Fire services and decommissioning sites keep asking us for a way to map radiation without sending people in. I want us to build them a small battery tiltrotor: a rotor at each wing tip, lifts off like a helicopter, flies out like an aeroplane. We'd make each one to order, about 60 a year. The payload has to come off as one unit, because the next customer will want something else there. The first one is a bought gamma and neutron detector: 1 kg, 5 V, four M3 threads on 32 x 60 mm, with a 56 mm can that reaches 75 mm below the mounting face, 20 mm ahead of the pattern's middle. It must see the ground, be spared the vibration, and not fall off if a mount tears. Allow 1.1 kg for payload with its mounting.

Take-off mass is 7 kg. I need 18 minutes of hover with a fifth of the battery left, and 22 m/s in transit. Customers already own chargers for 22.2 V packs, so stay with that. It takes off between parked vehicles, so nothing may sweep wider than 1.65 m. It rides ready to fly on a van shelf 1.4 m wide, 0.8 m deep and 0.45 m high. A touchdown at 1 m/s mustn't break it. Dry weather only, but expect dew. Changing the battery in the field should take one key and no loose wiring.

Aim for 9,000 euros to build one, without the detector, and keep tooling under 20,000 euros in all. I don't want money tied up in moulds for shapes we may change for the next customer.

The designer's answer:

**What the brief loads the aircraft with**

At 7 kg each rotor carries 7 x 9.81 / 2 = 34 N. The wing lies in the downwash, which raises this to about 39 N. For climbs and gusts I allow 50 N a rotor, 1.46 times the weight in all. For a touchdown at 1 m/s I assume three times the weight, 206 N, and let one leg take it; point 12 shows that this is too little.

**Hovering for 18 minutes on 22.2 V**

1. *Rotor size.* The blades reach 252.5 mm from masts 960 mm apart, so they sweep 1,465 mm. The ideal power at 39 N is 39^1.5 / sqrt(2 x 1.225 x 0.20 m2) = 348 W a rotor; at a realistic 65 % the shaft needs about 540 W. A larger rotor would need less. But with the nacelles level, these tips already pass only 12 mm above the floor, and I want the full tilt checked on the ground before flight. More radius means longer legs and more mass.

2. *Direct drive.* 540 W at 4,300 rpm is 1.2 N m, against the motor's rated 1.3. The outrunner clamps straight on the 8 mm mast, which saves a gearbox. A climb asks 1.55 N m at 4,800 rpm, which the motor bears only briefly.

3. *Battery.* Hover draws 2 x 540 / 0.85 + 50 = 1,320 W. A 16 Ah lithium-polymer pack would give 16 x 22.2 x 0.8 x 60 / 1,320 = 13 minutes. The 22 Ah lithium-ion pack of 1.9 kg gives 17.8, so I take it. For the full 18 the blades must reach 280 mm: at 7.4 kg a rotor then needs 540 x (7.4 / 7)^1.5 x 252.5 / 280 = 529 W, and the pack lasts 488 x 0.8 x 60 / 1,295 = 18.1 minutes. That makes the legs 28 mm longer, the blades' pull, their lag, the motor's torque (at the same tip speed 529 W / 406 rad/s = 1.3 N m, its full rating) and the moment of full cyclic, for which the tilt servo has only 10 % to spare, have to be worked out again, and since the 65 % is assumed, a timed hover on milled blades must confirm the 18 minutes before the moulds are ordered.

**Steering with only two rotors**

4. *Swashplates, not fixed propellers.* Fixed propellers would have to control pitch in hover by swinging whole nacelles, at 130 degrees/s at most. A swashplate tilts at 330 degrees/s and also sets blade pitch for both hover and cruise. Only fore-and-aft cyclic is needed, since roll comes from differential collective, so two servos a rotor suffice.

5. *A rigid head with damped blades.* Each blade pivots on one bolt, 48 mm from the mast. Its lag frequency is sqrt(48 mm x 1.81 g m / 0.203 g m2) = 0.65 per turn, so at 4,300 rpm it can shake the nacelle at 0.35 x 72 = 25 Hz. The spar's own mode is estimated near 20 Hz, so each run-up crosses it. Two disc springs under the bolt's head keep the fork pinched on the blade root. The nut is set until the blade slips at 2.5 N on its tip: 2.5 x 0.203 = 0.5 N m.

6. *The pull.* Each grip pulls 920 N in a climb. The M4 screw that holds it sees 920 / 8.8 mm2 = 105 MPa, and the 3 mm pin in the hub 920 / 14.1 mm2 = 65 MPa in double shear.

7. *Mast.* It is 42CrMo4 at 40 HRC, in two 688 bearings 68 mm apart. Full cyclic puts up to 3.9 N m (estimated) into it. At the driver's cross hole, its weakest place below the hub, that is 3,900 / 23 mm3 = 170 MPa, before the notch effect. It reverses with every turn, so fatigue here and in the feathering spindles has still to be worked out.

**Tilting the nacelles and holding them**

8. *A 3 to 1 gear.* The tilt servo is rated at 1.5 N m, so coupled directly it couldn't hold 3.9. A pinion of 20 teeth on a fixed sector of a 60-tooth gear gives 1.5 x 3 x 0.96 = 4.3 N m. The 95 degrees of tilt take 285 of the servo's 300. The sector is case-hardened 16MnCr5.

9. *A hollow spindle.* It is titanium, 12 mm outside and 9.6 inside, so six leads pass through the joint. Thrust puts 50 x 28 / 30 + 50 = 97 N on the outer tilt bearing, and the teeth add 135 N at full cyclic and 350 at the servo's peak, against a static rating of about 500. The spindle sees about 2,500 N mm / 100 mm3 = 25 MPa.

10. *Spar.* A carbon tube of 18 x 15 mm carries the nacelles; the wing panels only slide over it. At the wire slot, 50 N x 430 mm / 283 mm3 = 76 MPa with the nacelles upright. With the nacelles forward the slot lies in the face that is bent most, and the same thrust gives 50 x 430 / 154 = 140 MPa.

**Balance, payload and landing**

11. The detector hangs forward, so the battery sits under the wing. The payload plate hangs on four rubber buffers. Two studs pass it in 4.8 mm holes, with locknuts 1.5 mm below. They catch the plate if a buffer tears, and stop sideways movement at 0.9 mm, before the can meets the front bow 1.5 mm away.

12. The bows are 5 mm 7075 plate, 13 mm deep at the frames. One leg alone sees 206 N x 111.5 mm / 141 mm3 = 163 MPa, against a yield near 500. But stopping 7 kg from 1 m/s at that force takes 3.5 J / 206 N = 17 mm, and the leg gives only about 2. The true load has to be worked out, and the bows made springier or stronger to suit.

**Shapes without moulds**

13. Laminated or moulded shells would need a tool for each shape. At 60 a year the nose, cover, wings, tailplane and cowls are sintered in PA12, with skins of 0.9 to 1.5 mm and holes in the ribs to let powder out. Frames, tray, deck and bows are laser-cut aluminium, which a new customer's payload changes only in a drawing.

14. The blades are the exception: 360 a year, and they must match. They are moulded in PA6-GF30, in two hands. The moulding needs draft on the root and a trailing edge 0.9 mm thick so that it fills.

15. Hub, grips, swashplate rings and tilt housing are turned and milled 7075. The ball that slides on the standpipe is bronze.

**Wiring that tilts**

16. Three motor phases and three servo leads run along the spar and through each spindle. A tie where they leave it makes the tilt twist them along the spar, not at the plugs. Two 15 A converters feed the servo rail. Either carries the servos' rated 8 A, but not their 21 A peak, which has to be limited before one alone can fly the aircraft. The pack has its own 125 A fuse.

**Bought parts**

- Motors, speed controllers, servos, pinions, autopilot, radios, lamps, battery and detector
- Carbon tubes and rods, bearings, ball links, springs and fasteners

**Assembly**

1. Build the tray with rails, bows, skids, payload and radios; then the deck with its electronics.
2. Close the side frames over both. Pass the spar through its clamps.
3. Slide on each wing panel, then fit its nacelle, built on the bench. Secure the plugs, tie the loom, and fit cowl and blades.
4. Add the tail, then battery, top cover and nose.

**Service**

- Battery: two nose screws with one key, the power plug and a thumb screw.
- Payload: with the battery out, four screws, two locknuts and the detector's plug free it.
- Blade slip is checked before each day's flying, and a changed blade gets a new locknut.

**Check against the brief**

| Target | Verdict |
|---|---|
| 7 kg take-off | Missed: estimated 7.27 kg, and about 7.4 with the longer blades and legs and a full 1.1 kg of payload. Reaching 7 would then take 9 % off everything but pack and payload; may it take off at 7.4 kg instead, with every load from its weight 6 % higher? |
| 1.1 kg payload | Met: about 1.03 kg with plate and buffers |
| Payload off as one unit | Met: detector, plate and buffers come off together |
| Detector's threads and 5 V | Met: four M3 on 32 x 60 mm; 2 W / 5 V = 0.4 A, where a pin carries 1 A |
| Detector sees the ground | Met: it hangs below the tray, 63 mm above the floor, and 91 on the longer legs |
| Detector spared vibration, and caught | To be tested |
| 18 min hover | Missed: 17.8 at 7 kg, and 488 x 0.8 x 60 / 1,395 = 16.8 at the estimated 7.27 kg |
| 22 m/s | To be tested: the wing would need a lift coefficient of 69 / (296 x 0.131) = 1.8, and 1.9 at 7.4 kg, so flaperons stay down and nacelles partly raised; that tilt and its power have to be worked out first |
| 22.2 V | Met: 6 cells x 3.7 V |
| 1.65 m sweep | Met: 1,465 mm, and 1,520 with the 280 mm blades |
| Van shelf | Met: about 1,260 x 705 x 393 mm, with one blade of each rotor turned inboard; about 1,290 x 705 x 421 with the longer blades and legs |
| 1 m/s touchdown | Not shown: the legs are too stiff for the 206 N assumed, and must be reworked, then tested |
| Dry weather, dew | To be tested: the satellite antenna is sealed, but varnish on the power board isn't in the model yet; the motors are open and the mast bearings only shielded |
| Battery with one key, no loose wiring | One key: met. Wiring: to be tested. Loose leads would have to be fed aft to their plug, so a clip on the battery's sled holds them and they ride aft with it. The plug lies flat behind the pack, 15 mm high where tray and battery stops leave 201 - 149 = 52. Only the plug is pushed in by hand from below, where it can still be pulled to cut all power; whether it clears the frame every time has to be tested |
| 9,000 euros, 20,000 tooling | Not costed, and to be priced before release; printed shells, laser-cut frames and only two blade moulds serve it |

Weak spots: hot or high sites eat the climb reserve. The blade damping rests on friction, which wear and swelling change, so the first aircraft is run up tied down, with the blade nuts eased in steps. The daily check must reject any blade that slips more easily than at the last steady step.

The model that follows still has the 252.5 mm blades with the shorter legs. They hold up its release, and so do the legs' load at touchdown, fatigue in masts and feathering spindles, the price and the answer on take-off mass.

design.py (build123d, millimetres) builds the pieces and their assembly, and ends with product, the parts list, where each made piece names the folder of its shop programs. Its other words: bodies: what moves as one, the first standing still; joins: how the copies of a body hold; joints: a tree, each at 0 in the pose drawn; stops: copies that meet at the end of a range; loops: pins that close a linkage; couples: gears, screws, belts and cables; cables: drawn only; order: each copy with the way it comes from, and how far; show: about six seconds of the product at work; yearly: how many are made in a year; spec: the ratings, loads, sizes and flows of such a product; drives: what moves each axis; tools: tool points with their payload; balances: it walks, flies, swims or balances. Part 1 of 5:

FILE: design.py
"""Twin tiltrotor VTOL aircraft of 7 kg with a radiation detector. x toward the left wing, nose toward -y, masts in y = 0."""
import functools
import math
from bisect import bisect
from itertools import accumulate

from build123d import *


X, Y, Z = Vector(1, 0, 0), Vector(0, 1, 0), Vector(0, 0, 1)
SIDES = (1, -1)  # left, right
CUT = Mode.SUBTRACT
BASE = (Align.CENTER, Align.CENTER, Align.MIN)
HANG = (Align.CENTER, Align.CENTER, Align.MAX)
PITCH = {2: 0.4, 2.5: 0.45, 3: 0.5, 4: 0.7}  # metric coarse threads
CLEAR = {2: 2.2, 2.5: 2.9, 3: 3.4}  # clearance holes
STUD_HOLE, CLINCH_HOLE = 3, 4.2  # for self-clinching studs M3, and for nuts and standoffs M2.5 and M3
PILOT, TAPPING_HOLE = {2.2: 1.7, 2.9: 2.3}, 2.5  # for thread-forming screws in nylon, and the clearance hole of the smaller
LEAD = 0.3  # lead-in chamfers
SLIP, SLIDING, GLUE_GAP, TIGHT = 0.03, 0.05, 0.1, 0.01  # play, or interference, on the diameter
SQUEEZE = 0.4  # a rubber plug or bush is this much larger than its hole
HEADS = {"ISO4762": {2: (3.8, 2, 1.5), 2.5: (4.5, 2.5, 2), 3: (5.5, 3, 2.5)}, "ISO7380": {2.5: (4.7, 1.4, 1.5), 3: (5.7, 1.65, 2), 4: (7.6, 2.2, 2.5)}, "TAPPING": {2.2: (4.2, 1.8, 1.5), 2.9: (5.5, 2.4, 2)}}  # across, high, key

# ---- Main axes
MAST_X, TILT_Z = 480, 265
HUB_H = 115  # blade plane above the tilt axis
TILT_RANGE = [-5, 90]
BLADE_AZIMUTHS = (0, 120, 240)
ROTOR_PHASE = -2

# ---- Fuselage frame, aluminium here
SHEET, FRAME_IN = 1.5, 40
FRAME_OUT = FRAME_IN + SHEET
TRAY_Z, DECK_Z = 147.5, 227  # undersides
FRAME_OUTLINE = [(-158, 142), (-122, 133), (87, 133), (87, 186), (92, 197), (162, 197), (162, 235), (80, 240), (54, 268), (14, 286), (-18, 286), (-60, 262), (-158, 244)]
FRAME_WINDOWS = [(-32, 196, 52, 40), (26, 198, 44, 36), (58, 174, 5, 24), (72, 174, 5, 24), (-118, 167, 56, 18), (-114, 216, 66, 10), (-112, 239, 36, 10), (125, 214, 34, 12)]  # y, z, length, height
GROMMETS, GROMMET = [(-62, 242), (27, 244)], (20, 15, 25, 2)  # hole, bore, flange and its thickness
BAR, BAR_PITCH, BAR_THREAD = 6, 44, 8  # square cross bars: tray and deck are bolted to them, and they to the frames
TRAY_BARS, DECK_BARS = (-150, -4, 75), (-137, -20, 154)
BARS = [*((y, TRAY_Z - BAR / 2) for y in TRAY_BARS), *((y, DECK_Z + SHEET + BAR / 2) for y in DECK_BARS)]
TAB, TAB_PLAY, TAB_LEAD = 16, 0.2, 0.8
TRAY_TABS, DECK_TABS = (-112, -45, 62), (-122, 4, 60, 125)
TRAY_Y, TRAY_NOSE, DECK_Y = (-158, 87), (-188, 20), (-142, 160)
TRAY_WINDOWS = [(-80, 44, 76), (-24, 32, 20), (16, 32, 20), (56, 60, 24)]  # y, width, length
DECK_WINDOWS = [(-75, 52, 80), (-3, 32, 18), (49, 52, 58), (100, 42, 22)]
NOSE_SHELF_Y, NOSE_CHIN_Y, NOSE_LIP = -178, -181, 2  # the tray's tip slides into a groove between shelf and chin
POST_AT, POST_L = (-42, 243), 25  # canopy posts
COVER_TAB_AT, COVER_BOSSES = (-84, 246), [(-20, 143), (20, 143)]
BATTERY, BATTERY_Y, PAD = (76, 190, 65), -1, (14, 40, 3.5)  # set to balance the aircraft under the masts, with 5 above it to swell into
STOP_SLEEVE = (6, 8, 2 * FRAME_IN)  # on the spacers behind the battery
PAD_X, PAD_YS, STRAP_YS, STRAP_W, STRAP_T, STRAP_SLOT = 23, (-74, 0, 74), (-37, 37), 20, 1, (13, 3)  # on the sled, about the battery's middle
SLED, SLED_LIFT, SLED_WINDOW = (67, 184), 2, (26, 40)  # the battery is strapped to it on the bench, and it slides in over the tray's screws
SLED_STOP, SLED_STOP_X, SLED_TONGUE = (20, 20, 3), 20, 16  # two flanges in front of the battery (width, height, corner), and the tongue between them
STOP_PAD, STOP_PAD_H = (16, 14, 3.5), 12  # foam on those flanges
SLED_Z, SLED_BEND = TRAY_Z + SHEET + SLED_LIFT, SHEET - BATTERY[1] / 2 - STOP_PAD[2]
LATCH_Y, LATCH_HOLE = -128, 6.2  # the collar of a thumb screw pins the tongue to the tray
RUNNER_AT, RUNNER, RUNNER_WALL, RUNNER_PLAY, RUNNER_SCREWS = (36.8, -23), (8.6, 196, 5.5), 3, 0.25, (-88, -30, 30, 88)  # the sled's rails
THUMB_SCREW = (12, 2.5, 7.5, 6, 6)  # DIN 464 M3: head, its thickness and height, collar, length
ESC_AT, ESC, ESC_EARS = (-114, 194), (60, 30, 11), 70  # behind the gills
PHASE_WIRE, PHASE_PITCH, PHASE_OUT, PHASE_Z = 3, 3.3, 7.5, ESC_AT[1] + 5  # 14 AWG motor leads along the frame
CLIP_AT, CLIP_W, CLIP_T = (-66, 215), 8, 1.2  # their strain relief
RADIO_YS, RADIO, RADIO_EARS, STUB = (-24, 16), (36, 28, 11), 46, (6, 42)  # modem and video link hang under the tray, with their stub aerials below the frames
AERIAL_AT, AERIAL_FOOT, AERIAL_EARS, AERIAL_DROP = (-46, 170), (12, 8, 9), 22, 7.5  # the receiver's, on the left frame
AERIAL, AERIAL_SWEEP, AERIAL_DROOP = (5, 122), 48, 10
PILOT_Y, PILOT_BOX, PILOT_CUBE, PILOT_PAD = -75, (52, 102, 17), (39, 39, 22), 3  # autopilot
PILOT_TOP = DECK_Z + SHEET + PILOT_PAD + PILOT_BOX[2]
PILOT_PAD_YS = (PILOT_Y + 46, PILOT_Y - 46)
SERVO_PLUG, SIGNAL_PLUG, SUPPLY_PLUG, PLUG_DEPTH = (2.5, 7.6, 14), (8.7, 4.2, 7), (13.8, 4.5, 7), 4  # three-pin servo plug, JST GH and JST PH
LATCH_ARM, LATCH_GAP, LATCH_BARB, LATCH_CATCH = (0.7, 3), 0.6, 0.5, 2.6  # the servo plugs in the nacelles latch
RAIL_Y, RAIL_PITCH, RAIL_PINS = PILOT_Y + 42, 3, [pin for pin in range(-7, 8) if abs(pin) not in (1, 2)]  # servo rail
FEED_PLUG, FEEDS = (10.2, 5.2, 14), [(s * 5.5, PILOT_Y + 34) for s in SIDES]  # its two XT30 inlets
PORTS, SUPPLY_PORT = [(x, PILOT_Y + y) for y, xs in ((27, (15, 5, -5)), (-35, (15, 5, -5, -15))) for x in xs], (-18, PILOT_Y + 27)
RECEIVER_Y, RECEIVER, RECEIVER_EARS = -3, (40, 26, 11), 50
BOARD_Y, BOARD, BOARD_HOLES, STANDOFF_L = 49, (72, 66, 1.6), (64, 58), 10
REGULATOR_Y, REGULATOR, REGULATOR_EARS = 100, (48, 30, 22), 58
SOCKET_AT, SOCKET, SOCKET_EARS, SWITCH_AT = (10, 127), (32, 15), 42, (-24, 126)  # QS8 panel plug
PLUG_L, SOCKET_L, POLE_PITCH = 32, 12, 16
LEAD_CLIP_AT, LEAD_CLIP, LEAD_TAIL = (SOCKET_AT[0], 100), (8, 2, 1.5, 7.5, 5), (26, 18, 6)  # holds the battery's leads: width, foot, wall, height of the leads, mouth; and the sled's tail under it: width, length, reach beyond its screw
BATTERY_PADS, BATTERY_HOLE = [(SOCKET_AT[0] + s * POLE_PITCH / 2, 26) for s in SIDES], 5  # on the power board, plus first
REGULATOR_PADS, BOARD_PORT = [(x, 27) for x in (-13, -8, -18, -23)], (-25, 17)  # a pair for each converter
ESC_PADS, LAMP_PADS = [(7, -26), (17, -26)], [(26, -26), (23, -26)]  # for the left side, and mirrored for the right
PROBE_Y, PROBE, PROBE_EARS, PROBE_L = -170, (20, 20, 10), 30, 36  # airspeed sensor
SWITCH_D, SWITCH_L = 12, 23  # arming button
EAR_T = 2
DETECTOR_Y, DETECTOR_D, DETECTOR_Z = -106, 56, 63
PAYLOAD_Y, PAYLOAD_PLATE, DETECTOR_BOX = -86, (68, 88), (46, 86, 20)
BUFFER, BUFFER_GRID, DETECTOR_GRID = (8, 8), (56, 72), (32, 60)
CATCH_PITCH, CATCH_Y, CATCH_HOLE, CATCH_GAP = 57, 20, 4.8, 1.5  # two studs catch the payload if a buffer tears
PAYLOAD_Z = TRAY_Z - BUFFER[1] - SHEET
ANTENNA_Y, ANTENNA_D, ANTENNA_H, ANTENNA_PCD = 4, 62, 16, 40
SEAL_T, SEAL_W, SEAL_H, WELL_GAP, WELL_WALL = 3, 5, 6.5, 2.1, 4  # a foam ring round the antenna, so high above its shelf, which the cover's well squeezes by 30 %

# ---- Landing gear
SKID_X, SKID_Y, SKID_D, SKID_WALL = 153, (-190, 91), 12, 1
SKID_Z = SKID_D / 2
BOW_YS, BOW_T, BOW_FOOT, BOW_DEPTH, BOW_R = (-138, 37), 5, 8, 13, (102, 91)
BOW_BELLY, BOW_BELLY_X = 21, (23, 42)  # deeper where it is tapped, between the frames
BOW_SCREW_X, BOW_THREAD, SKID_ACCESS = 18, 7.5, 6

# ---- Wing, in (y, height above the tilt axis)
SPAR_D, SPAR_BORE, SPAR_END, SPAR_SLOT = 18, 15, 415, (50, 15, 10)
SPAR_PLAY, SPAR_INSERT_L, INSERT_FLANGE, LINER_T = 0.1, 32, (17.5, 1), 0.5
WING_X, SKIN = (58, 437), 1
WING_TOP = [(-46, -4.5), (-43, 0.5), (-33, 6.8), (-18, 11), (0, 12.5), (20, 11), (45, 6.3), (74, -1.4)]
WING_CHIN = [(-46, -4.5), (-43.5, -9), (-35, -11.7), (-20, -12.5)]
WING_SOLE = WING_CHIN[-1][1]
RIB_XS, RIB_T, ROOT_RIB = (125, 190, 310), 2, 4
RIB_HOLES = [(-28, -2.5, 10), (19, -1, 13), (58, -5, 8)]  # y, height, diameter
TIP_HOLES = [(-29, -2, 9), (45, -3.5, 9)]
PIN_AT, PIN_D, PIN_END, PIN_ROOM = (45, -4), 5, 88, 2.5  # incidence pin
ROOT_SPACER, ROOT_RING, ROOT_GAP = (5.2, 10, 10), (5, 10, 10), 6.5  # on that pin a spacer and a foam ring, squeezed 35 %, take up 2 either way in the wing's length
HINGE_D, KNUCKLE_W, KNUCKLE_R, KNUCKLE_ARM, SURFACE_SKIN = 2, 6, 2.2, 2.8, 0.9
KNUCKLE_PLAY, HINGE_BUSH = 0.4, (2.05, 3.5, 3)  # a surface turns on a bush beside each knuckle
FLAP_X, FLAP_SPAN, FLAP_HINGE, FLAP_R, FLAP_CHORD, FLAP_KNUCKLES = 250, 364, (78, -7.5), 5, 26, (-170, -60, 60, 170)
FLAP_RANGE, ELEVATOR_RANGE = [-20, 20], [-25, 25]
LAMP_X, LAMP_D, LAMP_H, LAMP_SCREWS = 410, 38, 15, 29
LAMP_SOCKET, LAMP_PLUG, LAMP_WAY = (-6.5, 14), (4.2, 3.8, 7), 6.2  # outboard and aft from its middle; JST GH, two pins

# ---- Tail, in (y, height) about the elevator's hinge
BOOM_X, BOOM_Z, BOOM_D, BOOM_BORE, BOOM_Y = 48.5, 214, 10, 8, (90, 402)
BOOM_CLAMP_YS, BOOM_CLAMP_T, BOOM_SCREWS = (98, 152), 8, 9
BOOM_CLAMP = (2 * BOOM_SCREWS + 8, 2 * (BOOM_X - FRAME_OUT))
TAIL_Y, TAIL_Z, TAIL_HALF = 420, 225, 163
TAIL_TOP = [(-72, 0), (-70, 2.3), (-62, 4.5), (-42, 5.8), (-20, 5.2), (-3.2, 4.1)]
TAIL_CHIN = [(y, -z) for y, z in TAIL_TOP]
TAIL_VENT = (-40, 0, 6)  # lets the powder out, under the fins
TAIL_RIB_XS, TAIL_LEAD_X, SADDLE_WALL = (BOOM_X, 105), -36, 1.3
ELEVATOR_SPAN, ELEVATOR_R, ELEVATOR_CHORD, ELEVATOR_KNUCKLES = 324, 3.8, 42, (-150, -55, 55, 150)
SADDLE_Y, FIN_SCREWS = (-60, -18), (-58, -20)
FIN_T, TIP_CAP_T = 1.2, 2.5
FIN_OUTLINE = [(-74, 0), (-16, -48), (24, -55), (6, 0), (39, 89), (5, 86)]

# ---- Canopy: y, half width, bottom, top, height of the widest line, sintered nylon here
CANOPY = [(-243, 41, 160, 229, 192), (-195, 51, 145, 249, 197), (-170, 57, 134, 267, 203), (-130, 65, 125, 290, 212), (-80, 70, 125, 306, 222),
          (-30, 71, 136, 313, 232), (20, 69, 160, 312, 240), (70, 61, 188, 302, 247), (115, 50, 215, 288, 254), (174, 42, 232, 278, 257)]
CANOPY_DOMES, CANOPY_FULL, CANOPY_WALL = (22, 28), 2.9, 1.5
SEAM = [(-176, 272), (-168, 263), (-151, 256), (-128, 253)]
GROOVE = [(-200, 255), (-193, 248), (-179, 244.5), (-156, 243), (-126, 246), (-88, 254)]
CHEEK = [(-122, TRAY_Z + SHEET), (-92, 168), (-76, 187), (-56, 216), (-33, 236), (-14, 246)]
SEAM_GAP, GROOVE_DEPTH, GROOVE_ACROSS, COVER_HEM = 0.6, 2, (-2.5, -3), 250
EYE = [(10, 216), (10, 196), (48, 210), (48, 215)]
GILL_YS, GILL_Z, GILL = (-146, -134, -122), 201, (36, 4)

# ---- Nacelle, in (outboard, y, along the mast) from where mast and tilt axis cross
MAST_D, MAST_H, MAST_END_GAP = 8, (-71, 117), 0.5  # it reaches 18.5 into the hub
MAST_HOLE = 3.1  # close holes for M3
MAST_BOLT = (20, 13)  # M3 across hub and motor bell: its length, and the plain shank that passes the mast
BLOCK_U, BLOCK_HALF, BLOCK_T, BLOCK_HS, BLOCK_SCREW_Y = (-20, 17), 16, 8, (-19, 57), 9
BLOCK_SCREW_HS = (BLOCK_HS[0] + BLOCK_T / 2, BLOCK_HS[1] - BLOCK_T / 2)
BLOCK_SCREWS = [(s * BLOCK_SCREW_Y, h) for h in BLOCK_SCREW_HS for s in SIDES]
BLOCK_BORE, BLOCK_THREAD, BLOCK_DOWEL_Y, BLOCK_DOWEL_DEPTH = 13.5, 7, 13, 6.3
BLOCK_DOWELS = [(s * BLOCK_DOWEL_Y, h) for h in BLOCK_SCREW_HS for s in SIDES]  # they set both blocks in line on the inner plate
MAST_BEARING, GRIP_BEARING, SWASH_BEARING, TILT_BEARING = (8, 16, 5), (6, 13, 5), (20, 27, 4), (12, 18, 4)
PILOT_H = 1.5  # motor and standpipe each have a spigot that centres them in a bearing's seat and holds its outer ring
MAST_RING, SPIGOT_RING, SEAT_RING = (7.5, 9.5, 0.7), (19.2, 22.7, 1.2), (24.3, 27.8, 1.2)  # flat wire snap rings SW 8, SW 20 and SB 27: bore, outside, thickness
RING_PLAY, RING_LAND = 0.1, 1  # in a groove, and beyond it
THRUST_HS = (BLOCK_HS[0] + PILOT_H, BLOCK_HS[0] + PILOT_H + MAST_BEARING[2])  # the lower bearing takes the thrust, between two rings on the mast
MAST_GROOVES = (THRUST_HS[0] - MAST_RING[2] - RING_PLAY, THRUST_HS[1])  # their lower edges
GUARD_D, GUARD_BORE, GUARD_BASE, GUARD_TOP, GUARD_FOOT, GUARD_SCREW_HS = 12, 9.6, 15, 21, (6, 16), (8, 16)  # keeps the leads off the mast
LOOM_D, LOOM_SADDLE, TIE_U, TIE, TIE_HEAD = 8.2, (19, 3), -17, (2.5, 1), (4.7, 5, 3.6)  # the six leads are tied to an arm of the guard where they leave the spindle
MOTOR_D, MOTOR_H, MOTOR_PCD, MOTOR_BOLT_H = 60, 44, 25, -67
STATOR_TOP, STATOR_FOOT, BELL_GAP = 9, 33, 1
MOTOR_SOCKET_Y, MOTOR_SOCKET_UP, PHASE_PLUG, PHASE_PLUG_DEPTH = 24, 4, (4.5, 11), 3  # the sockets reach so far above and below the motor's face
MOTOR_SOCKETS, PHASE_PLUG_TOP = [(u, MOTOR_SOCKET_Y) for u in (-5.5, 5.5, 0)], BLOCK_HS[0] - PHASE_PLUG_DEPTH + PHASE_PLUG[1]
KEEPER_U, KEEPER_W, KEEPER_T, KEEPER_FOOT, KEEPER_PITCH, KEEPER_PLAY = -9.5, 7, 3, (6, 12), 7, 0.3  # a comb over the three plugs
KEEPER_Y, KEEPER_H = MOTOR_SOCKET_Y + 0.75, PHASE_PLUG_TOP + KEEPER_PLAY + KEEPER_T / 2
KEEPER_SCREW_Y, KEEPER_SCREW_HS = 23.5, [KEEPER_H + s * KEEPER_PITCH / 2 for s in SIDES]
HUB_NECK_D, HUB_NECK_H, HUB_BOLT_H, NECK_FLAT, NECK_SLIT = 16, 98.5, 102.5, 7, 8  # the bolt draws the slit neck shut on the mast
PLATE_T, CHANNEL_HALF, CHANNEL_TIP, CHANNEL_TOE = 2, 31, 30, -32
COWL_SCREW_U, COWL_SCREW_HS = 26, (14, -27)
CHANNEL_TOP = COWL_SCREW_HS[0] + 30
TOE_U = BLOCK_U[1] + 2 * PLATE_T + 1
COWL_HALF, COWL_WALL, COWL_IN = 34, 1.2, -14
COWL_ROWS = [(-56, 24, 35), (-27, 31, 39), (2, 32, 40), (31, 32, 40), (60, 28, 40), (89, 20, 39)]  # height, where the side folds in, outboard face
COWL_FACE = 19  # half width of the outboard face
COWL_EDGE = [(-11, -13), (7, -24), (29, -50), (46, -54), (46, 83), (33, 82), (25, 71), (7, 69), (-8, 57), (-11, 50)]
COWL_VENTS, COWL_VENT = (7, 23, 39), (32, 3)
FLANGE_D, FLANGE_T, FLANGE_PCD, SPINDLE_BORE, SPINDLE_MOUTH, SPINDLE_COLLAR, RING_WIRE = 28, 3, 21, 9.6, 0.4, 13.6, 1
SPINDLE_PILOT, PILOT_PLAY, WINDOW_R = 14, 0.02, 1.3  # this spigot and the tilt servo's window in the inner plate set the gears' centres
HOUSING_D, HOUSING_U, HOUSING_L, TILT_SPAN = 21, -26, 69, 34
HOUSING_SCREWS = (48, 62)  # from its outer end
SPAR_SCREWS = [SPAR_END - MAST_X - HOUSING_U + z for z in HOUSING_SCREWS]  # the same, from the end of the spar
HOUSING_LAND = 15.6  # bore between the seats, which stops the outer rings
PLATE_U = BLOCK_U[0] - PLATE_T  # inboard face of the nacelle
SPINDLE_SHOULDER = PLATE_U - HOUSING_U
RING_GROOVE = SPINDLE_SHOULDER + TILT_SPAN + RING_WIRE / 2
SPINDLE_L = RING_GROOVE + 2.5
MODULE, PRESSURE_ANGLE, PINION_TEETH, ANCHOR_TEETH = 0.8, 20, 20, 60  # the tilt servo's pinion runs round a fixed sector, 3 to 1; both are hardened and greased
PINION_BACKLASH, ANCHOR_BACKLASH = 0.04, 0.08  # the centres stray 0.08 at most, and the teeth jam at 0.15
TILT_RATIO, TILT_SERVO_H = ANCHOR_TEETH / PINION_TEETH, MODULE * (PINION_TEETH + ANCHOR_TEETH) / 2
ANCHOR_U, ANCHOR_SECTOR, ANCHOR_HOLES = -37.5, (69, 195), (18, 5, 5)  # inboard face; degrees from aft over the top; lightening holes: radius, size, count
ANCHOR_T, ANCHOR_D, ANCHOR_LUG, ANCHOR_PINCH, ANCHOR_FLAT = 6, 28, (20.5, 5), 17.5, 13.5
ANCHOR_SCREW = HOUSING_U - ANCHOR_U - ANCHOR_T / 2  # it clocks the sector, so far from the housing's outer end
WIRE_BUSH = (12, SPINDLE_BORE, 14, 0.8)  # hole, bore, flange and its thickness
SLIT = 1

# Servo cases: length, width, case top above the ears, bottom below them, shaft from the near end, ear holes along and across, ear thickness
TILT_SERVO = (40.5, 20, 8.5, 16.5, 10, 48, 10, 2.5)  # standard servo face, 48 x 10
SWASH_SERVO = (35, 15, 10.5, 16, 7.5, 41, 0, 2)  # mini servo face
SWASH_SERVO_AT = (14, 30)  # shaft: y, height
SWASH_SERVO_MIDDLE = SWASH_SERVO_AT[1] - SWASH_SERVO[0] / 2 + SWASH_SERVO[4]
NUT_PLATE_T, TILT_NUT_PLATE, SWASH_NUT_PLATE = 5, (3, TILT_SERVO[6], 6.5), (2.5, 2 * SWASH_SERVO_AT[0], 5.4)  # thread, between its holes, width
WING_SERVO, WING_SERVO_NOSE, WING_SERVO_LUGS, LUG_T = (24, 8, 17), 6, (-9.5, 21.5), 1.2
HORN, HORN_FACE, SPLINE_H = 12, 4, 3
PINION_FACE = PLATE_U - TILT_SERVO[2] - ANCHOR_U
TILT_SOCKET, SWASH_SOCKET, PLUG_WAY = 21, 22, (20, 9)  # below the case top in the near end, and along the case top; slot for a wing servo's plug

# ---- Swashplate and rotor head
SWASH_H, SWASH_BALL_D, SWASH_T, SWASH_SEAT_H = 71, 16, 6, 6.5
PIPE_D, PIPE_BORE, PIPE_TOP, PIPE_FLANGE = 11, 8.8, 82, (31, 3)  # the swashplate slides on a fixed standpipe, and the mast turns clear inside it
SLIDER_D, SLIDER_L = 13.4, 13
FIXED_RING_D = 22
SWASH_ARM = SWASH_SERVO_AT[0] + HORN
RING_D, RING_H, RING_T, LUG_W = 31, 79, 7.8, 6
TRUNNION_D, TRUNNION_IN, TRUNNION_LS, TRUNNION_TIGHT = 3, 6, (8, 30), 0.02
GUIDE_U, GUIDE_T, GUIDE_TOP = 32, 3, 82
GUIDE_FOOT, GUIDE_SLEEVE = 3, 4.5  # brass sleeves take the screws' force
COLLECTIVE, CYCLIC = 4, 5  # mm and degrees each way: 15 and 8 degrees at the blades
DRIVER_H, DRIVER_T, DRIVER_D, DRIVER_PIVOT, DRIVER_ARM, DRIVER_LUG = 95, 6, 15, 11, 16, 4
DRIVER_ARM_W, DRIVER_ARM_T, DRIVER_PIN, DOWEL_D = 8, 5, 2.5, 2.5
DRIVER_WEIGHT, BALANCE_LUGS, BALANCE_LUG_W = (18.5, 45), (120, 240), 10  # the driver is balanced by a fan on its collar and two lugs on the ring
FORK_DEPTH, FORK_PLAY = 5.5, 0.1  # from a pin to the root of its fork
HUB_T, HUB_W, HUB_R, HUB_CORE = 16, 14, 15, 11
HEAD_PLATE_D, HEAD_PLATE_T, HEAD_PLATE_RIM = 2 * HUB_CORE, 2, (4, 0.8)
FEATHER_R, FEATHER_ROOT, FEATHER_FLOOR, FEATHER_THREAD = (5.5, 35), 8, 5, 8.5  # the head is rigid: a spindle's root is bonded into the hub, whose seat takes the flap moment
HUB_PIN, HUB_PIN_R, HUB_PIN_DEPTH, DRIFT_HOLE = (3, 14), 9.5, 14.6, 2  # takes the pull alone, and is driven out from below
CROSS_HOLE, CROSS_SINK = 3.2, 4.4  # for that pin in the spindle, which turns and slides freely until the pin has found it
CROSS_HOLE_R = HUB_PIN_R + (CROSS_HOLE - HUB_PIN[0]) / 2  # the spindle is pulled out against the pin while the bond sets
GRIP_D, GRIP_R, GRIP_LIP, GRIP_FLAT, FORK_R, BOLT_R = 17, (15.5, 55), 1.5, 8, 35.4, 48
GRIP_BORE, GRIP_ARM_T, GRIP_ARM_W, GRIP_SPOT_R = 11, 7, 4.5, 42
GRIP_SHOULDER = GRIP_R[0] + GRIP_LIP
GRIP_SEAT, GRIP_RELIEF, GRIP_SPACER = FEATHER_R[1] - GRIP_SHOULDER, 13.2, 2.5  # length of the bearings' seat, the bore beyond it, and the ring behind the thrust bearing
THRUST_RACE, THRUST_BALL, GRIP_WASHER = 1.3, 2.4, (4.3, 9, 0.8)
PITCH_BALL = (19.5, 15.5)  # along the blade and ahead of it
PITCH_LINK_R, PITCH_LEAD = math.hypot(*PITCH_BALL), math.degrees(math.atan2(PITCH_BALL[1], PITCH_BALL[0]))
DRIVER_ANGLE = 60  # from a pitch link
RING_LUGS = (0, *(DRIVER_ANGLE + a for a in BLADE_AZIMUTHS))  # the driver's, then the pitch links'
RING_SEAT = SWASH_H + SWASH_SEAT_H - RING_H  # its bearing's underside, from the plane of its balls
RING_LOW = RING_SEAT - SEAT_RING[2] - RING_PLAY - RING_LAND
SPIGOT_GROOVE = SWASH_SEAT_H + SWASH_BEARING[2]
SPIGOT_TOP = SPIGOT_GROOVE + SPIGOT_RING[2] + RING_PLAY + RING_LAND
RING_BORE = 25
BALL_THREAD = 3.8
BALL_D, BALL_FOOT, BALL_NECK, EYE_D, EYE_W, END_L = 4.8, 2.5, 2.7, 7, 2.2, 14  # a link leans 29 degrees on its ball; collective and cyclic together ask 26
ROD_LINK = SWASH_H - SWASH_SERVO_AT[1]  # swash and surface pushrods, eye to eye
FLAP_SERVO_AT = (FLAP_X - 2.5, FLAP_HINGE[0] - ROD_LINK, WING_SOLE + WING_SERVO[1] / 2)
ELEVATOR_SERVO_AT = (-2.5, -ROD_LINK, -3.5)
FLAP_HORN = FLAP_HINGE[1] - FLAP_SERVO_AT[2] + HORN
ELEVATOR_HORN = HORN - ELEVATOR_SERVO_AT[2]
SURFACE_HORN_T, HORN_WASHER = 2.4, 0.3
SHIM = 0.5

# ---- Blade: radius, leading edge, chord, twist, thickness, droop, what its edges gain in thickness, glass-filled nylon here
ROOT_R, ROOT_W, ROOT_T, ROOT_CORNERS = (39, 59), 21, 4.5, (1.5, 5)
ROOT_BUSH = (4.05, 6, 4)  # spreads the pull in the nylon, and turns on the bolt
FORK_W, FORK_LEAD = ROOT_T + SLIDING, 0.5  # unloaded: the blade bolt draws the cheeks on to the root, whose friction damps the lag
FORK_FILLET = 2  # at the foot of each cheek, where the flap moment passes into the barrel
BLADE_BOLT, BLADE_BOLT_HEAD, BOLT_WASHER = (4, 18, 7), (7, 3, 2), (3.2, 7, 0.5)  # shoulder, its length and the M3 thread's: the shoulder ends inside the lower M4 washer, so the nut pinches the fork
DISC_SPRING, DISC_COUNT, DISC_PRESS = (4.2, 8, 0.4, 0.2), 2, 0.1  # DIN 2093 A 8: bore, outside, thickness, free cone; nested under the bolt's head, and pressed so far for 290 N
LAG_RANGE, RUNNING_LEAD = [-14, 14], 7  # the root's heel stops on the fork's fillets; at speed the blade leads until its centre of mass is in line
BLADE = [(53, 8, 17, 0, 4, 0, 2.6), (60, 11, 24, 0, 4.3, 0, 2.6), (68, 9.5, 30, 11, 4.3, 0, 1.8), (78, 7.5, 37, 20, 4.3, 0, 0.5), (92, 7, 42, 23, 4.1, 0, 0), (112, 6, 45, 21, 3.6, 0, 0),
         (135, 5, 42.5, 18, 3.3, 0, 0), (160, 4.5, 36, 15, 2.9, 0, 0), (185, 4, 28.5, 13, 2.5, 0, 0), (210, 3.5, 23, 11, 2.2, 0, 0), (234, 3, 19.5, 9, 1.9, 0, 0),
         (244, 2, 20, 8, 1.7, 0, 0), (251, -15, 12, 8, 1.3, -4, 0)]
BLADE_LANDS, TIP_BLUNT = (0.4, 0.9), 1.2  # at the nose, and at the trailing edge and the tip's point, where the melt needs 0.8

# ---- Spar clamp, in (y, height above the tilt axis)
CLAMP_T, CLAMP_D, CLAMP_LUG, CLAMP_PINCH, CLAMP_TOP, CLAMP_TOP_Y = 8, 25, (21, 6), 17, 31.5, -3
CLAMP_TOWER = [(-16, -14), (-9, -14), (6, 0), (6, 19), (2, CLAMP_TOP), (-8, CLAMP_TOP), (-16, 13)]
CLAMP_SCREWS, CLAMP_THREAD = [(-12, -10), (-11.5, 10.5), (1, 15.5)], 6
CLAMP_X, CLAMP_FRONT = FRAME_IN - CLAMP_T / 2, CLAMP_TOWER[0][0]  # a screw from the front enters the spar's wall, and sets its angle and its place
CORNER = 2.2  # milled inside corners
SHELF_Z = TILT_Z + CLAMP_TOP


# ======== Shapes that many pieces share

def spun(*points):
    """A solid of revolution about z from (radius, z) corners."""
    return Solid.revolve(Face(Wire.make_polygon([(r, 0, z) for r, z in points])), 360, Axis.Z)


def drilled(d, depth):
    """A drilled blind hole, down from z = 0."""
    return spun((0, 0), (d / 2, 0), (d / 2, -depth), (0, -depth - 0.3 * d))


def tapped(d, depth):
    """A blind thread, down from z = 0, in a hole three pitches deeper."""
    core, deep = (d - PITCH[d]) / 2, depth + 3 * PITCH[d]
    return spun((0, 0), (d / 2, 0), (d / 2, -depth), (core, -depth), (core, -deep), (0, -deep - 0.6 * core))


def lead_in(d):
    """The chamfer at the mouth of a bore that runs down from z = 0."""
    return spun((0, 0), (d / 2 + LEAD, 0), (d / 2 - LEAD, -2 * LEAD), (0, -2 * LEAD))


def both_faces(thickness):
    return [spot((0, 0, s * thickness / 2), Z * s) for s in SIDES]


def spot(at, way, x=None):
    """A place whose z points along way."""
    return Plane(origin=at, z_dir=way, x_dir=x).location


def flat(at, x, y):
    """A place given by its x and y."""
    return Plane(origin=at, x_dir=x, z_dir=Vector(x).cross(Vector(y))).location


def grid(pitch, centre=(0, 0)):
    return [(centre[0] + i * pitch[0] / 2, centre[1] + j * pitch[1] / 2) for i in SIDES for j in SIDES]


def polar(r, angle):
    return r * math.cos(math.radians(angle)), r * math.sin(math.radians(angle))


def fan(r, start, end):
    """A sector of a circle about the origin."""
    arc = Edge.make_circle(r, start_angle=start, end_angle=end)
    return Face(Wire([Edge.make_line((0, 0), arc @ 0), arc, Edge.make_line(arc @ 1, (0, 0))]))


def flared(*ends):
    """A slot along y that opens out, between two rectangles given as (y, x0, x1, z0, z1)."""
    return Solid.make_loft([Wire.make_polygon([(x0, y, z0), (x1, y, z0), (x1, y, z1), (x0, y, z1)]) for y, x0, x1, z0, z1 in ends], ruled=True)


def tip_radius(teeth):
    return MODULE * (teeth / 2 + 1)


def tooth_gap(teeth, backlash):
    """The gap between two involute teeth, on +x."""
    pitch, angle = MODULE * teeth / 2, math.radians(PRESSURE_ANGLE)
    base, root = pitch * math.cos(angle), pitch - 1.25 * MODULE

    def flank(r, s):
        roll = math.acos(min(1, base / r))
        return Vector(*polar(r, s * math.degrees((math.pi * MODULE / 2 + backlash) / (2 * pitch) + math.tan(roll) - roll - math.tan(angle) + angle)))

    low, top = max(base, root), tip_radius(teeth) + 0.1
    edges = [Edge.make_three_point_arc(*(flank(r, s) for r in (low, pitch, top))) for s in SIDES]
    edges += [Edge.make_line(flank(r, 1), flank(r, -1)) for r in (root, top)]
    edges += [Edge.make_line(flank(root, s), flank(low, s)) for s in SIDES if low > root]
    return Face(Wire(edges))


def eased(rows, count, sizes, crowd=0.0):
    """Rows at even steps, or crowded toward both ends, on curves that pass through the given ones and never overshoot them."""
    steps = [math.hypot(b[0] - a[0], max(abs(b[i] - a[i]) for i in sizes)) for a, b in zip(rows, rows[1:])]
    rates = [[(v - u) / h for u, v in zip(a, b)] for a, b, h in zip(rows, rows[1:], steps)]
    slopes = [rates[0], *([2 * p * q / (p + q) if p * q > 0 else 0 for p, q in zip(a, b)] for a, b in zip(rates, rates[1:])), rates[-1]]
    out = []
    for i in range(count):
        turn = math.tau * i / (count - 1)
        s, k = sum(steps) * (turn - crowd * math.sin(turn)) / math.tau, 0
        while k < len(steps) - 1 and s > steps[k]:
            s, k = s - steps[k], k + 1
        t, h = s / steps[k], steps[k]
        out.append([(1 + 2 * t) * (1 - t) ** 2 * a + t * (1 - t) ** 2 * h * p + t * t * (3 - 2 * t) * b + t * t * (t - 1) * h * q for a, b, p, q in zip(rows[k], rows[k + 1], slopes[k], slopes[k + 1])])
    return out


# ======== Canopy

def canopy_section(y, half, low, high, mid):
    """A full oval across the fuselage."""
    edges = []
    for rise in (high - mid, low - mid):
        turns = [k * math.pi / 400 for k in range(401)]
        fine = [Vector(half * math.copysign(abs(math.cos(t)) ** (2 / CANOPY_FULL), math.cos(t)), y, mid + rise * (math.sin(t) ** (2 / CANOPY_FULL) if 0 < k < 400 else 0)) for k, t in enumerate(turns)]
        run = [0, *accumulate((b - a).length for a, b in zip(fine, fine[1:]))]
        spots = [(bisect(run, s := run[-1] * k / 12) - 1, s) for k in range(1, 12)]
        points = [fine[0], *(fine[i] + (fine[i + 1] - fine[i]) * ((s - run[i]) / (run[i + 1] - run[i])) for i, s in spots), fine[-1]]
        edges.append(Edge.make_spline(points, [Z * math.copysign(run[-1] / 12, way * rise) for way in (1, -1)], parameters=list(range(13)), scale=False))
    return Wire(edges)


@functools.cache
def canopy_body(wall=0.0):
    """The pod, domed at both ends, or the room that lies so far inside its skin."""
    def lean(k, i):
        a, b = CANOPY[max(k - 1, 0)], CANOPY[min(k + 1, len(CANOPY) - 1)]
        return wall * math.hypot(1, (b[i] - a[i]) / (b[0] - a[0]))

    def dome(row, way, depth):
        y, half, low, high, mid = row
        return [(y + way * (wall + (depth - wall) * (1 - math.sqrt(1 - f * f))), half * f, mid + (low - mid) * f, mid + (high - mid) * f, mid) for f in (0.12, 0.2, 0.3, 0.4, 0.5, 0.6, 0.7, 0.8, 0.87, 0.93)]

    rows = [(y, half - lean(k, 1), low + lean(k, 2), high - lean(k, 3), mid) for k, (y, half, low, high, mid) in enumerate(CANOPY)]
    rows = dome(rows[0], 1, CANOPY_DOMES[0]) + rows[1:-1] + dome(rows[-1], -1, CANOPY_DOMES[1])[::-1]
    return Solid.make_loft([canopy_section(*row) for row in eased(rows, 36, (1, 2, 3), crowd=0.6)])


def moved(points, dy, dz):
    return [(y + dy, z + dz) for y, z in points]


def side_view(*runs):
    """A prism across the fuselage. Each run is a corner (y, z) or a list of points on a curve."""
    runs = [[Vector(-100, *p) for p in (run if isinstance(run, list) else [run])] for run in runs]
    edges = [Edge.make_spline(run) for run in runs if len(run) > 1]
    edges += [Edge.make_line(a[-1], b[0]) for a, b in zip(runs, runs[1:] + runs[:1])]
    return Solid.extrude(Face(Wire(edges)), X * 200)


@functools.cache
def make_nose():
    floor, under_wing = TRAY_Z + SHEET, TILT_Z + WING_SOLE - SEAM_GAP
    groove, (tip_y, tip_x) = TRAY_Z - TAB_PLAY, TRAY_NOSE
    seam = moved(SEAM, -SEAM_GAP / 2, -SEAM_GAP)
    with BuildPart() as nose:
        add(canopy_body())
        add(side_view((-260, groove - NOSE_LIP), (NOSE_CHIN_Y, groove - NOSE_LIP), (NOSE_CHIN_Y, floor), CHEEK, (CHEEK[-1][0], under_wing), (WING_TOP[0][0], under_wing), seam[::-1], (-260, seam[0][1])), mode=Mode.INTERSECT)
        with BuildPart(mode=Mode.PRIVATE) as room:
            add(canopy_body(CANOPY_WALL))
            with Locations((0, NOSE_SHELF_Y, floor + NOSE_LIP)):  # shelf that rests on the tray
                Box(140, 80, 20, align=(Align.CENTER, Align.MAX, Align.MAX), mode=CUT)
            add(side_view(moved(GROOVE, *(-v for v in GROOVE_ACROSS)), moved(GROOVE, *(2 * v for v in GROOVE_ACROSS))[::-1]) - canopy_body(CANOPY_WALL + GROOVE_DEPTH), mode=CUT)  # bead behind the groove
            with Locations(*[spot((s * (FRAME_OUT + POST_L), *POST_AT), X * s) for s in SIDES]):  # pads for the posts
                Cylinder(4.5, 10, align=BASE, mode=CUT)
        add(room.part, mode=CUT)
        add(side_view(GROOVE, moved(GROOVE, *GROOVE_ACROSS)[::-1]) - canopy_body(GROOVE_DEPTH), mode=CUT)
        with BuildSketch(Plane.XZ.offset(190)):
            for s in SIDES:
                eye = Polygon(*[(s * x, z) for x, z in EYE][::s], align=None, mode=Mode.PRIVATE)
                add(eye.faces()[0].fillet_2d(1.5, eye.vertices()))
        extrude(amount=70, mode=CUT)
        with BuildSketch(Plane.YZ):
            with Locations(*[(y, GILL_Z) for y in GILL_YS]):
                SlotOverall(*GILL, rotation=94)
        extrude(amount=80, both=True, mode=CUT)
        add(flared((tip_y - 0.5, -tip_x, tip_x, groove, floor), (NOSE_CHIN_Y, -tip_x - 5.5, tip_x + 5.5, groove - 0.6, floor)), mode=CUT)
        with Locations(spot((0, *POST_AT), X)):
            Cylinder(CLEAR[3] / 2, 160, mode=CUT)
        with Locations(*[spot((s * (FRAME_OUT + POST_L + 2), *POST_AT), X * s) for s in SIDES]):
            Cylinder(3.1, 10, align=BASE, mode=CUT)
    return nose.part


def inside_skin(part):
    """Trims bosses and tabs where they reach the canopy's roof."""
    below = Solid.make_box(200, 600, 60, Plane((-100, -300, COVER_HEM - 50)))
    return part.intersect(canopy_body(CANOPY_WALL / 2).fuse(below))


@functools.cache
def make_top_cover():
    nose_y, seam_z = WING_TOP[0][0] - SEAM_GAP, SEAM[-1][1]
    over_wing = [(nose_y, TILT_Z + WING_TOP[0][1] + 1), *moved(WING_TOP[1:3], -0.4, TILT_Z + 1.1), *moved(WING_TOP[3:], 0, TILT_Z + 0.8)]
    well, foot = ANTENNA_D / 2 + WELL_GAP, SEAL_H - 2
    with BuildPart() as cover:
        add(canopy_body())
        add(side_view(SEAM, (nose_y, seam_z), over_wing, (92, COVER_HEM), (200, COVER_HEM), (200, 330), (SEAM[0][0], 330)), mode=Mode.INTERSECT)
        add(canopy_body(CANOPY_WALL), mode=CUT)
        with BuildPart(mode=Mode.PRIVATE) as fittings:
            with Locations(*[(x, y, DECK_Z + SHEET) for x, y in COVER_BOSSES]):
                Cylinder(4, 70, align=BASE)
                Cylinder(PILOT[2.9] / 2, 10, align=BASE, mode=CUT)
            with Locations((0, ANTENNA_Y, SHELF_Z + foot)):  # well round the antenna
                Cylinder(well + WELL_WALL, 20, align=BASE)
            for s in SIDES:  # tabs that are screwed to the side frames
                with Locations((s * (FRAME_OUT + 1), COVER_TAB_AT[0], COVER_TAB_AT[1] - 5)):
                    Box(2, 12, 70, align=BASE)
            with Locations(spot((0, *COVER_TAB_AT), X)):
                Cylinder(CLEAR[3] / 2, 100, mode=CUT)
        add(inside_skin(fittings.part))
        with Locations((0, ANTENNA_Y, SHELF_Z)):  # its bore, with a lead-in for the seal
            add(spun((0, foot), (well + 1.5, foot), (well, foot + 1.5), (well, SEAL_H + SEAL_W), (well + 4, 21), (0, 21)), mode=CUT)
    return cover.part


# ======== Frame and landing gear

def boom_screws():
    return [(y, BOOM_Z + s * BOOM_SCREWS) for y in BOOM_CLAMP_YS for s in SIDES]


def ears(at, pitch):
    return [(at[0] + s * pitch / 2, at[1]) for s in SIDES]


FRAME_STUDS, AERIAL_STUDS = [*ears(ESC_AT, ESC_EARS), CLIP_AT], ears(AERIAL_AT, AERIAL_EARS)
PROBE_STUDS, CATCH_STUDS = ears((0, PROBE_Y), PROBE_EARS), ears((0, PAYLOAD_Y + CATCH_Y), CATCH_PITCH)
RADIO_STUDS = [at for y in RADIO_YS for at in ears((0, y), RADIO_EARS)]
DECK_STUDS = [*ears((0, RECEIVER_Y), RECEIVER_EARS), *ears((0, REGULATOR_Y), REGULATOR_EARS), *ears(SOCKET_AT, SOCKET_EARS)]
TRAY_BAR_STUDS, DECK_BAR_STUDS = ([at for y in bars for at in ears((0, y), BAR_PITCH)] for bars in (TRAY_BARS, DECK_BARS))
TRAY_HOLES = {(0, LATCH_Y): CLINCH_HOLE, **dict.fromkeys(PROBE_STUDS + CATCH_STUDS + RADIO_STUDS + TRAY_BAR_STUDS, STUD_HOLE)}
DECK_HOLES = {**dict.fromkeys(grid(BOARD_HOLES, (0, BOARD_Y)), CLINCH_HOLE), **dict.fromkeys(DECK_STUDS + DECK_BAR_STUDS, STUD_HOLE)}
RUNNER_HOLES = [at for y in RUNNER_SCREWS for at in ears((0, RUNNER_AT[1] + y), 2 * RUNNER_AT[0])]


def tab_strip():
    """A tab for each side frame, with lead-ins."""
    with BuildSketch() as strip:
        Rectangle(2 * FRAME_OUT, TAB)
        chamfer(strip.vertices(), TAB_LEAD)
    return strip.sketch


def make_side_frame():
    with BuildPart() as frame:
        with BuildSketch() as outline:
            Polygon(*FRAME_OUTLINE, align=None)
            fillet(outline.vertices(), 4)
            for y, z, length, height in FRAME_WINDOWS:
                with Locations((y, z)):
                    RectangleRounded(length, height, min(6, length / 2 - 0.5, height / 2 - 0.5), mode=CUT)
            with Locations(*[(y, TRAY_Z) for y in BOW_YS]):
                Rectangle(BOW_T + TAB_PLAY, 30, align=(Align.CENTER, Align.MAX), mode=CUT)
            with Locations(*[(y, TRAY_Z) for y in TRAY_TABS], *[(y, DECK_Z) for y in DECK_TABS]):  # the tabs bear on their lower edges
                Rectangle(TAB + TAB_PLAY, SHEET + TAB_PLAY, align=(Align.CENTER, Align.MIN), mode=CUT)
            with Locations(*BARS, *boom_screws(), POST_AT, *moved(CLAMP_SCREWS, 0, TILT_Z)):
                Circle(CLEAR[3] / 2, mode=CUT)
            with Locations(*FRAME_STUDS, *AERIAL_STUDS):
                Circle(STUD_HOLE / 2, mode=CUT)
            with Locations(COVER_TAB_AT):
                Circle(CLINCH_HOLE / 2, mode=CUT)
            with Locations(*GROMMETS):
                Circle(GROMMET[0] / 2, mode=CUT)
            with Locations((0, TILT_Z)):
                Circle(SPAR_D / 2 + 0.3, mode=CUT)
            with Locations((PIN_AT[0], TILT_Z + PIN_AT[1])):
                Circle(PIN_D / 2 + 0.1, mode=CUT)
        extrude(amount=SHEET / 2, both=True)
    return frame.part

def make_tray():
    with BuildPart() as tray:
        with BuildSketch() as outline:
            half = [(FRAME_IN, TRAY_Y[1]), (FRAME_IN, TRAY_Y[0]), TRAY_NOSE[::-1]]
            Polygon(*half[::-1], *[(-x, y) for x, y in half], align=None)
            fillet(outline.vertices(), 3)
            with Locations(*[(0, y) for y in TRAY_TABS]):
                add(tab_strip())
            for y, width, length in TRAY_WINDOWS:
                with Locations((0, y)):
                    RectangleRounded(width, length, 6, mode=CUT)
            with Locations(*[(s * BOW_SCREW_X, y) for s in SIDES for y in BOW_YS], *grid(BUFFER_GRID, (0, PAYLOAD_Y))):
                Circle(CLEAR[3] / 2, mode=CUT)
            with Locations(*RUNNER_HOLES):
                Circle(TAPPING_HOLE / 2, mode=CUT)
            for at, d in TRAY_HOLES.items():
                with Locations(at):
                    Circle(d / 2, mode=CUT)
        extrude(amount=SHEET)
    return tray.part


def make_deck():
    with BuildPart() as deck:
        with BuildSketch():
            with Locations((0, sum(DECK_Y) / 2)):
                RectangleRounded(2 * FRAME_IN, DECK_Y[1] - DECK_Y[0], 3)
            with Locations(*[(0, y) for y in DECK_TABS]):
                add(tab_strip())
            for y, width, length in DECK_WINDOWS:
                with Locations((0, y)):
                    RectangleRounded(width, length, 6, mode=CUT)
            with Locations(SOCKET_AT):
                RectangleRounded(SOCKET[0] + 0.5, SOCKET[1] + 0.5, 1, mode=CUT)
            with Locations(SWITCH_AT):
                Circle(SWITCH_D / 2 + 0.1, mode=CUT)
            with Locations(*COVER_BOSSES):
                Circle(CLEAR[3] / 2, mode=CUT)
            for at, d in DECK_HOLES.items():
                with Locations(at):
                    Circle(d / 2, mode=CUT)
        extrude(amount=SHEET)
    return deck.part


def make_cross_bar():
    with BuildPart() as bar:
        Box(2 * FRAME_IN, BAR, BAR)
        with Locations(*ears((0, 0), BAR_PITCH)):
            Cylinder(CLEAR[3] / 2, BAR, mode=CUT)
        with Locations(*[spot((s * FRAME_IN, 0, 0), X * s) for s in SIDES]):
            add(tapped(3, BAR_THREAD), mode=CUT)
    return bar.part


def sled_floor():
    """The flat of the sled, up to where its flanges bend."""
    latch, (slot_x, slot_w) = LATCH_Y - BATTERY_Y, STRAP_SLOT
    with BuildSketch() as floor:
        RectangleRounded(*SLED, 2)
        SlotCenterPoint((0, latch / 2), (0, latch), SLED_TONGUE)
        with Locations((LEAD_CLIP_AT[0], LEAD_CLIP_AT[1] - BATTERY_Y + LEAD_TAIL[2])):
            RectangleRounded(*LEAD_TAIL[:2], 2, align=(Align.CENTER, Align.MAX))
        with Locations((LEAD_CLIP_AT[0], LEAD_CLIP_AT[1] - BATTERY_Y)):
            Circle(CLINCH_HOLE / 2, mode=CUT)
        with Locations(*ears((0, SLED_BEND), 2 * SLED_STOP_X)):
            Rectangle(SLED_STOP[0], 6 * SHEET, align=(Align.CENTER, Align.MIN))
        with Locations((0, latch)):
            Circle(LATCH_HOLE / 2, mode=CUT)
        with Locations(*[(0, y) for y in (PAD_YS[0] + 4, PAD_YS[1], PAD_YS[2] - 4)]):
            RectangleRounded(SLED_WINDOW[0], SLED_WINDOW[1] - 6, 5, mode=CUT)
        with Locations(*[at for y in STRAP_YS for at in ears((0, y), 2 * slot_x + slot_w)]):
            SlotCenterToCenter(STRAP_W + 1, slot_w, rotation=90, mode=CUT)
    return floor.face()


def make_battery_sled():
    """Its origin lies under the battery's middle.."""
    width, height, corner = SLED_STOP
    with BuildPart() as sled:
        extrude(sled_floor(), amount=SHEET, dir=Z)
        with BuildSketch(*[Plane.YZ.offset(s * SLED_STOP_X) for s in SIDES]):
            with Locations((SLED_BEND, 2 * SHEET)):
                add(fan(2 * SHEET, 180, 270))
                Circle(SHEET, mode=CUT)
            with Locations((SLED_BEND - SHEET, 2 * SHEET)):
                Rectangle(SHEET, height - 2 * SHEET, align=(Align.MAX, Align.MIN))
        extrude(amount=width / 2, both=True)
        fillet(sled.edges().filter_by(Axis.Y).group_by(Axis.Z)[-1], corner)
    return sled.part


def make_sled_rail():
    """Its screws lie in x = 0, and its groove opens toward -x.."""
    (width, length, height), root, top = RUNNER, SLED[0] / 2 + RUNNER_PLAY - RUNNER_AT[0], SLED_LIFT + SHEET + RUNNER_PLAY
    with BuildPart() as rail:
        with Locations((RUNNER_WALL, 0, 0)):
            Box(width, length, height, align=(Align.MAX, Align.CENTER, Align.MIN))
        with Locations((root, 0, SLED_LIFT)):
            Box(width, length, top - SLED_LIFT, align=(Align.MAX, Align.CENTER, Align.MIN), mode=CUT)
        add([flared((s * (length / 2 - 4), -width, root, SLED_LIFT, top), (s * length / 2, -width, root + 1, SLED_LIFT - 0.8, top + 0.6)) for s in SIDES], mode=CUT)
        with Locations(*[(0, y) for y in RUNNER_SCREWS]):
            Cylinder(PILOT[2.2] / 2, height, align=BASE, mode=CUT)
    return rail.part


def make_lead_clip():
    """Stands on the sled's tail; the battery's two leads are pressed into it from above."""
    (width, foot, wall, height, mouth), r = LEAD_CLIP, BATTERY_WIRE / 2
    with BuildPart() as clip:
        with BuildSketch(Plane.XZ):
            Rectangle(POLE_PITCH, foot, align=(Align.CENTER, Align.MIN))
            with Locations(*ears((0, 0), POLE_PITCH)):
                Rectangle(2 * (r + wall), height, align=(Align.CENTER, Align.MIN))
            with Locations(*ears((0, height), POLE_PITCH)):
                Circle(r + wall)
                Circle(r, mode=CUT)
                Rectangle(mouth, 2 * r + wall, align=(Align.CENTER, Align.MIN), mode=CUT)
        extrude(amount=width / 2, both=True)
        Cylinder(CLEAR[3] / 2, foot, align=BASE, mode=CUT)
    return clip.part


def make_payload_plate():
    with BuildPart() as plate:
        with BuildSketch():
            RectangleRounded(*PAYLOAD_PLATE, 6)
            RectangleRounded(22, 66, 5, mode=CUT)
            with Locations(*grid(BUFFER_GRID), *grid(DETECTOR_GRID)):
                Circle(CLEAR[3] / 2, mode=CUT)
            with Locations(*ears((0, CATCH_Y), CATCH_PITCH)):
                Circle(CATCH_HOLE / 2, mode=CUT)
        extrude(amount=SHEET)
    return plate.part


def antenna_screws():
    return [polar(ANTENNA_PCD / 2, 90 + a) for a in BLADE_AZIMUTHS]


def make_antenna_shelf():
    with BuildPart() as shelf:
        with BuildSketch():
            Circle(ANTENNA_PCD / 2 + 6)
            with Locations((0, CLAMP_TOP_Y - ANTENNA_Y)):
                RectangleRounded(2 * FRAME_IN, 18, 3)
            Circle(12, mode=CUT)
            with Locations(*antenna_screws(), *ears((0, CLAMP_TOP_Y - ANTENNA_Y), 2 * CLAMP_X)):
                Circle(CLEAR[3] / 2, mode=CUT)
        extrude(amount=SHEET)
    return shelf.part


def hollow_corners(sketch):
    """The inside corners of an outline."""
    face = sketch.faces()[0]
    return [v for v in face.outer_wire().vertices() if sum(face.is_inside(Vector(v) + Vector(*polar(0.2, a))) for a in range(3, 360, 15)) > 13]


def pinch(lug, at, d, thickness):
    """What is cut from a clamp whose lug lies along +x: the slit, a clearance hole above it and a thread below."""
    slit = Solid.make_box(lug[0] + 1, SLIT, thickness + 2, Plane((0, -SLIT / 2, -thickness / 2 - 1)))
    return [slit, *(Solid.make_cylinder(size / 2, lug[1] + 0.01, Plane((at, 0, 0), z_dir=Y * s)) for size, s in ((CLEAR[d], 1), (d, -1)))]


def make_spar_clamp():
    with BuildPart() as clamp:
        with BuildSketch() as outline:
            Polygon(*CLAMP_TOWER, align=None)
            fillet(outline.vertices(), 3)
            Circle(CLAMP_D / 2)
            Rectangle(CLAMP_LUG[0], 2 * CLAMP_LUG[1], align=(Align.MIN, Align.CENTER))
            fillet(hollow_corners(outline.sketch_local), CORNER)
            Circle(SPAR_D / 2, mode=CUT)
            with Locations(*CLAMP_SCREWS):
                Circle(3 / 2, mode=CUT)
        extrude(amount=CLAMP_T / 2, both=True)
        with Locations(*both_faces(CLAMP_T)):
            add(lead_in(SPAR_D), mode=CUT)
        add(pinch(CLAMP_LUG, CLAMP_PINCH, 3, CLAMP_T), mode=CUT)
        with Locations(spot((CLAMP_TOP_Y, CLAMP_TOP, 0), Y)):
            add(tapped(3, CLAMP_THREAD), mode=CUT)
        with Locations(spot((0, 0, 0), -X)):
            Cylinder(3 / 2, -CLAMP_FRONT, align=BASE, mode=CUT)
    return clamp.part


def make_boom_clamp():
    length, width = BOOM_CLAMP
    with BuildPart() as clamp:
        with BuildSketch():
            RectangleRounded(length, width, 2)
            Circle(BOOM_D / 2, mode=CUT)
            Rectangle(length, SLIT, align=(Align.MIN, Align.CENTER), mode=CUT)
        extrude(amount=BOOM_CLAMP_T / 2, both=True)
        with Locations(*both_faces(BOOM_CLAMP_T)):
            add(lead_in(BOOM_D), mode=CUT)
        with Locations(*[spot((s * BOOM_SCREWS, 0, 0), Y) for s in SIDES]):
            Cylinder(CLEAR[3] / 2, width, mode=CUT)
    return clamp.part


def make_bow():
    """Two legs in one arch, in (x, z)."""
    with BuildPart() as bow:
        with BuildSketch() as outline:
            with BuildLine():
                for s, start, top, r in ((1, 0, TRAY_Z, BOW_R[0]), (-1, BOW_BELLY_X[1], TRAY_Z - BOW_DEPTH, BOW_R[1])):
                    x = SKID_X + s * BOW_FOOT / 2
                    Line((start, top), (x - r, top))
                    RadiusArc((x - r, top), (x, top - r), r)
                    Line((x, top - r), (x, SKID_Z))
                Line((SKID_X - BOW_FOOT / 2, SKID_Z), (SKID_X + BOW_FOOT / 2, SKID_Z))
                Polyline((0, TRAY_Z), (0, TRAY_Z - BOW_BELLY), (BOW_BELLY_X[0], TRAY_Z - BOW_BELLY), (BOW_BELLY_X[1], TRAY_Z - BOW_DEPTH))
            make_face()
            fillet(outline.vertices().filter_by_position(Axis.X, *BOW_BELLY_X), 20)
            with Locations((SKID_X, SKID_Z)):
                Circle(SKID_D / 2, mode=CUT)
            mirror(about=Plane.YZ)
        extrude(amount=BOW_T / 2, both=True)
        with Locations(*[spot((s * BOW_SCREW_X, TRAY_Z, 0), Y) for s in SIDES], *[spot((s * SKID_X, SKID_D, 0), -Y) for s in SIDES]):
            add(tapped(3, BOW_THREAD), mode=CUT)
        with Locations(*[spot((s * SKID_X, SKID_D, 0), -Y) for s in SIDES]):
            Cylinder(3 / 2, 2, mode=CUT)
    return bow.part


def make_skid():
    with BuildPart() as skid:
        with BuildSketch(Plane.XZ.offset(-SKID_Y[1])):
            Circle(SKID_D / 2)
            Circle(SKID_D / 2 - SKID_WALL, mode=CUT)
        extrude(amount=SKID_Y[1] - SKID_Y[0])
        with Locations(*[(0, y, 0) for y in BOW_YS]):  # the screw's head passes the lower wall
            Cylinder(CLEAR[3] / 2, SKID_D, align=BASE, mode=CUT)
            Cylinder(SKID_ACCESS / 2, SKID_D, align=HANG, mode=CUT)
    return skid.part


# ======== Wing and tail, hollow nylon here

def along_span(face, x0, x1):
    """A section drawn in (y, z), drawn out from x0 to x1."""
    return Solid.extrude(Plane.YZ.offset(x0) * face, X * (x1 - x0))


def smooth(points, ways):
    """A curve through points that leaves and arrives along two given ways."""
    run = [0, *accumulate((b - a).length for a, b in zip(points, points[1:]))]
    return Edge.make_spline(points, ways, parameters=run, scale=False)


def aerofoil(top, chin, wall=0.0):
    """The fixed part of a wing or tailplane, cut square at the hinge gap; with a wall, the room inside it."""
    points = [Vector(*p) for p in top[::-1] + chin[1:]]
    sole = chin[-1][0] < top[-1][0]
    ways = [(points[1] - points[0]).normalized(), X if sole else (points[-1] - points[-2]).normalized()]
    curve = smooth(points, ways)
    if wall:
        curve = smooth([curve.position_at(k / 120) + Z.cross(curve.tangent_at(k / 120)) * wall for k in range(0, 121, 2)], ways)
    corners = [curve @ 1, *([Vector((curve @ 0).X, (curve @ 1).Y)] if sole else []), curve @ 0]
    return Face(Wire([curve, *(Edge.make_line(a, b) for a, b in zip(corners, corners[1:]))]))


def servo_pocket():
    """Room for a wing servo, its lugs, horn and screws. The shaft is x; the case lies at -x and opens downward."""
    length, thick, deep = WING_SERVO
    with BuildPart() as pocket:
        with Locations((-deep - 0.4, -WING_SERVO_NOSE - 0.4, thick / 2 + 0.4)):
            Box(deep + 8, length + 0.8, 20, align=(Align.MIN, Align.MIN, Align.MAX))
        with Locations((-deep / 2, sum(WING_SERVO_LUGS) / 2, LUG_T / 2)):
            Box(7, WING_SERVO_LUGS[1] - WING_SERVO_LUGS[0] + 7, 20, align=HANG)
        with Locations(*[(-deep / 2, y, 0) for y in WING_SERVO_LUGS]):
            Cylinder(PILOT[2.2] / 2, 6.8, align=BASE)
        with Locations((-deep, length / 2 - WING_SERVO_NOSE, SERVO_PLUG[0])):  # the lead's plug comes out here, and goes back in on the servo
            Box(*PLUG_WAY, 20, align=(Align.MAX, Align.CENTER, Align.MAX))
    return pocket.part


def knuckles(hinge, r, xs):
    """Lugs that reach back from the rear wall to the hinge rod."""
    with BuildSketch() as lug:
        with Locations(hinge):
            Circle(KNUCKLE_R)
            Rectangle(r + 2, KNUCKLE_ARM, align=(Align.MAX, Align.CENTER))
    return [along_span(lug.face(), x - KNUCKLE_W / 2, x + KNUCKLE_W / 2) for x in xs]
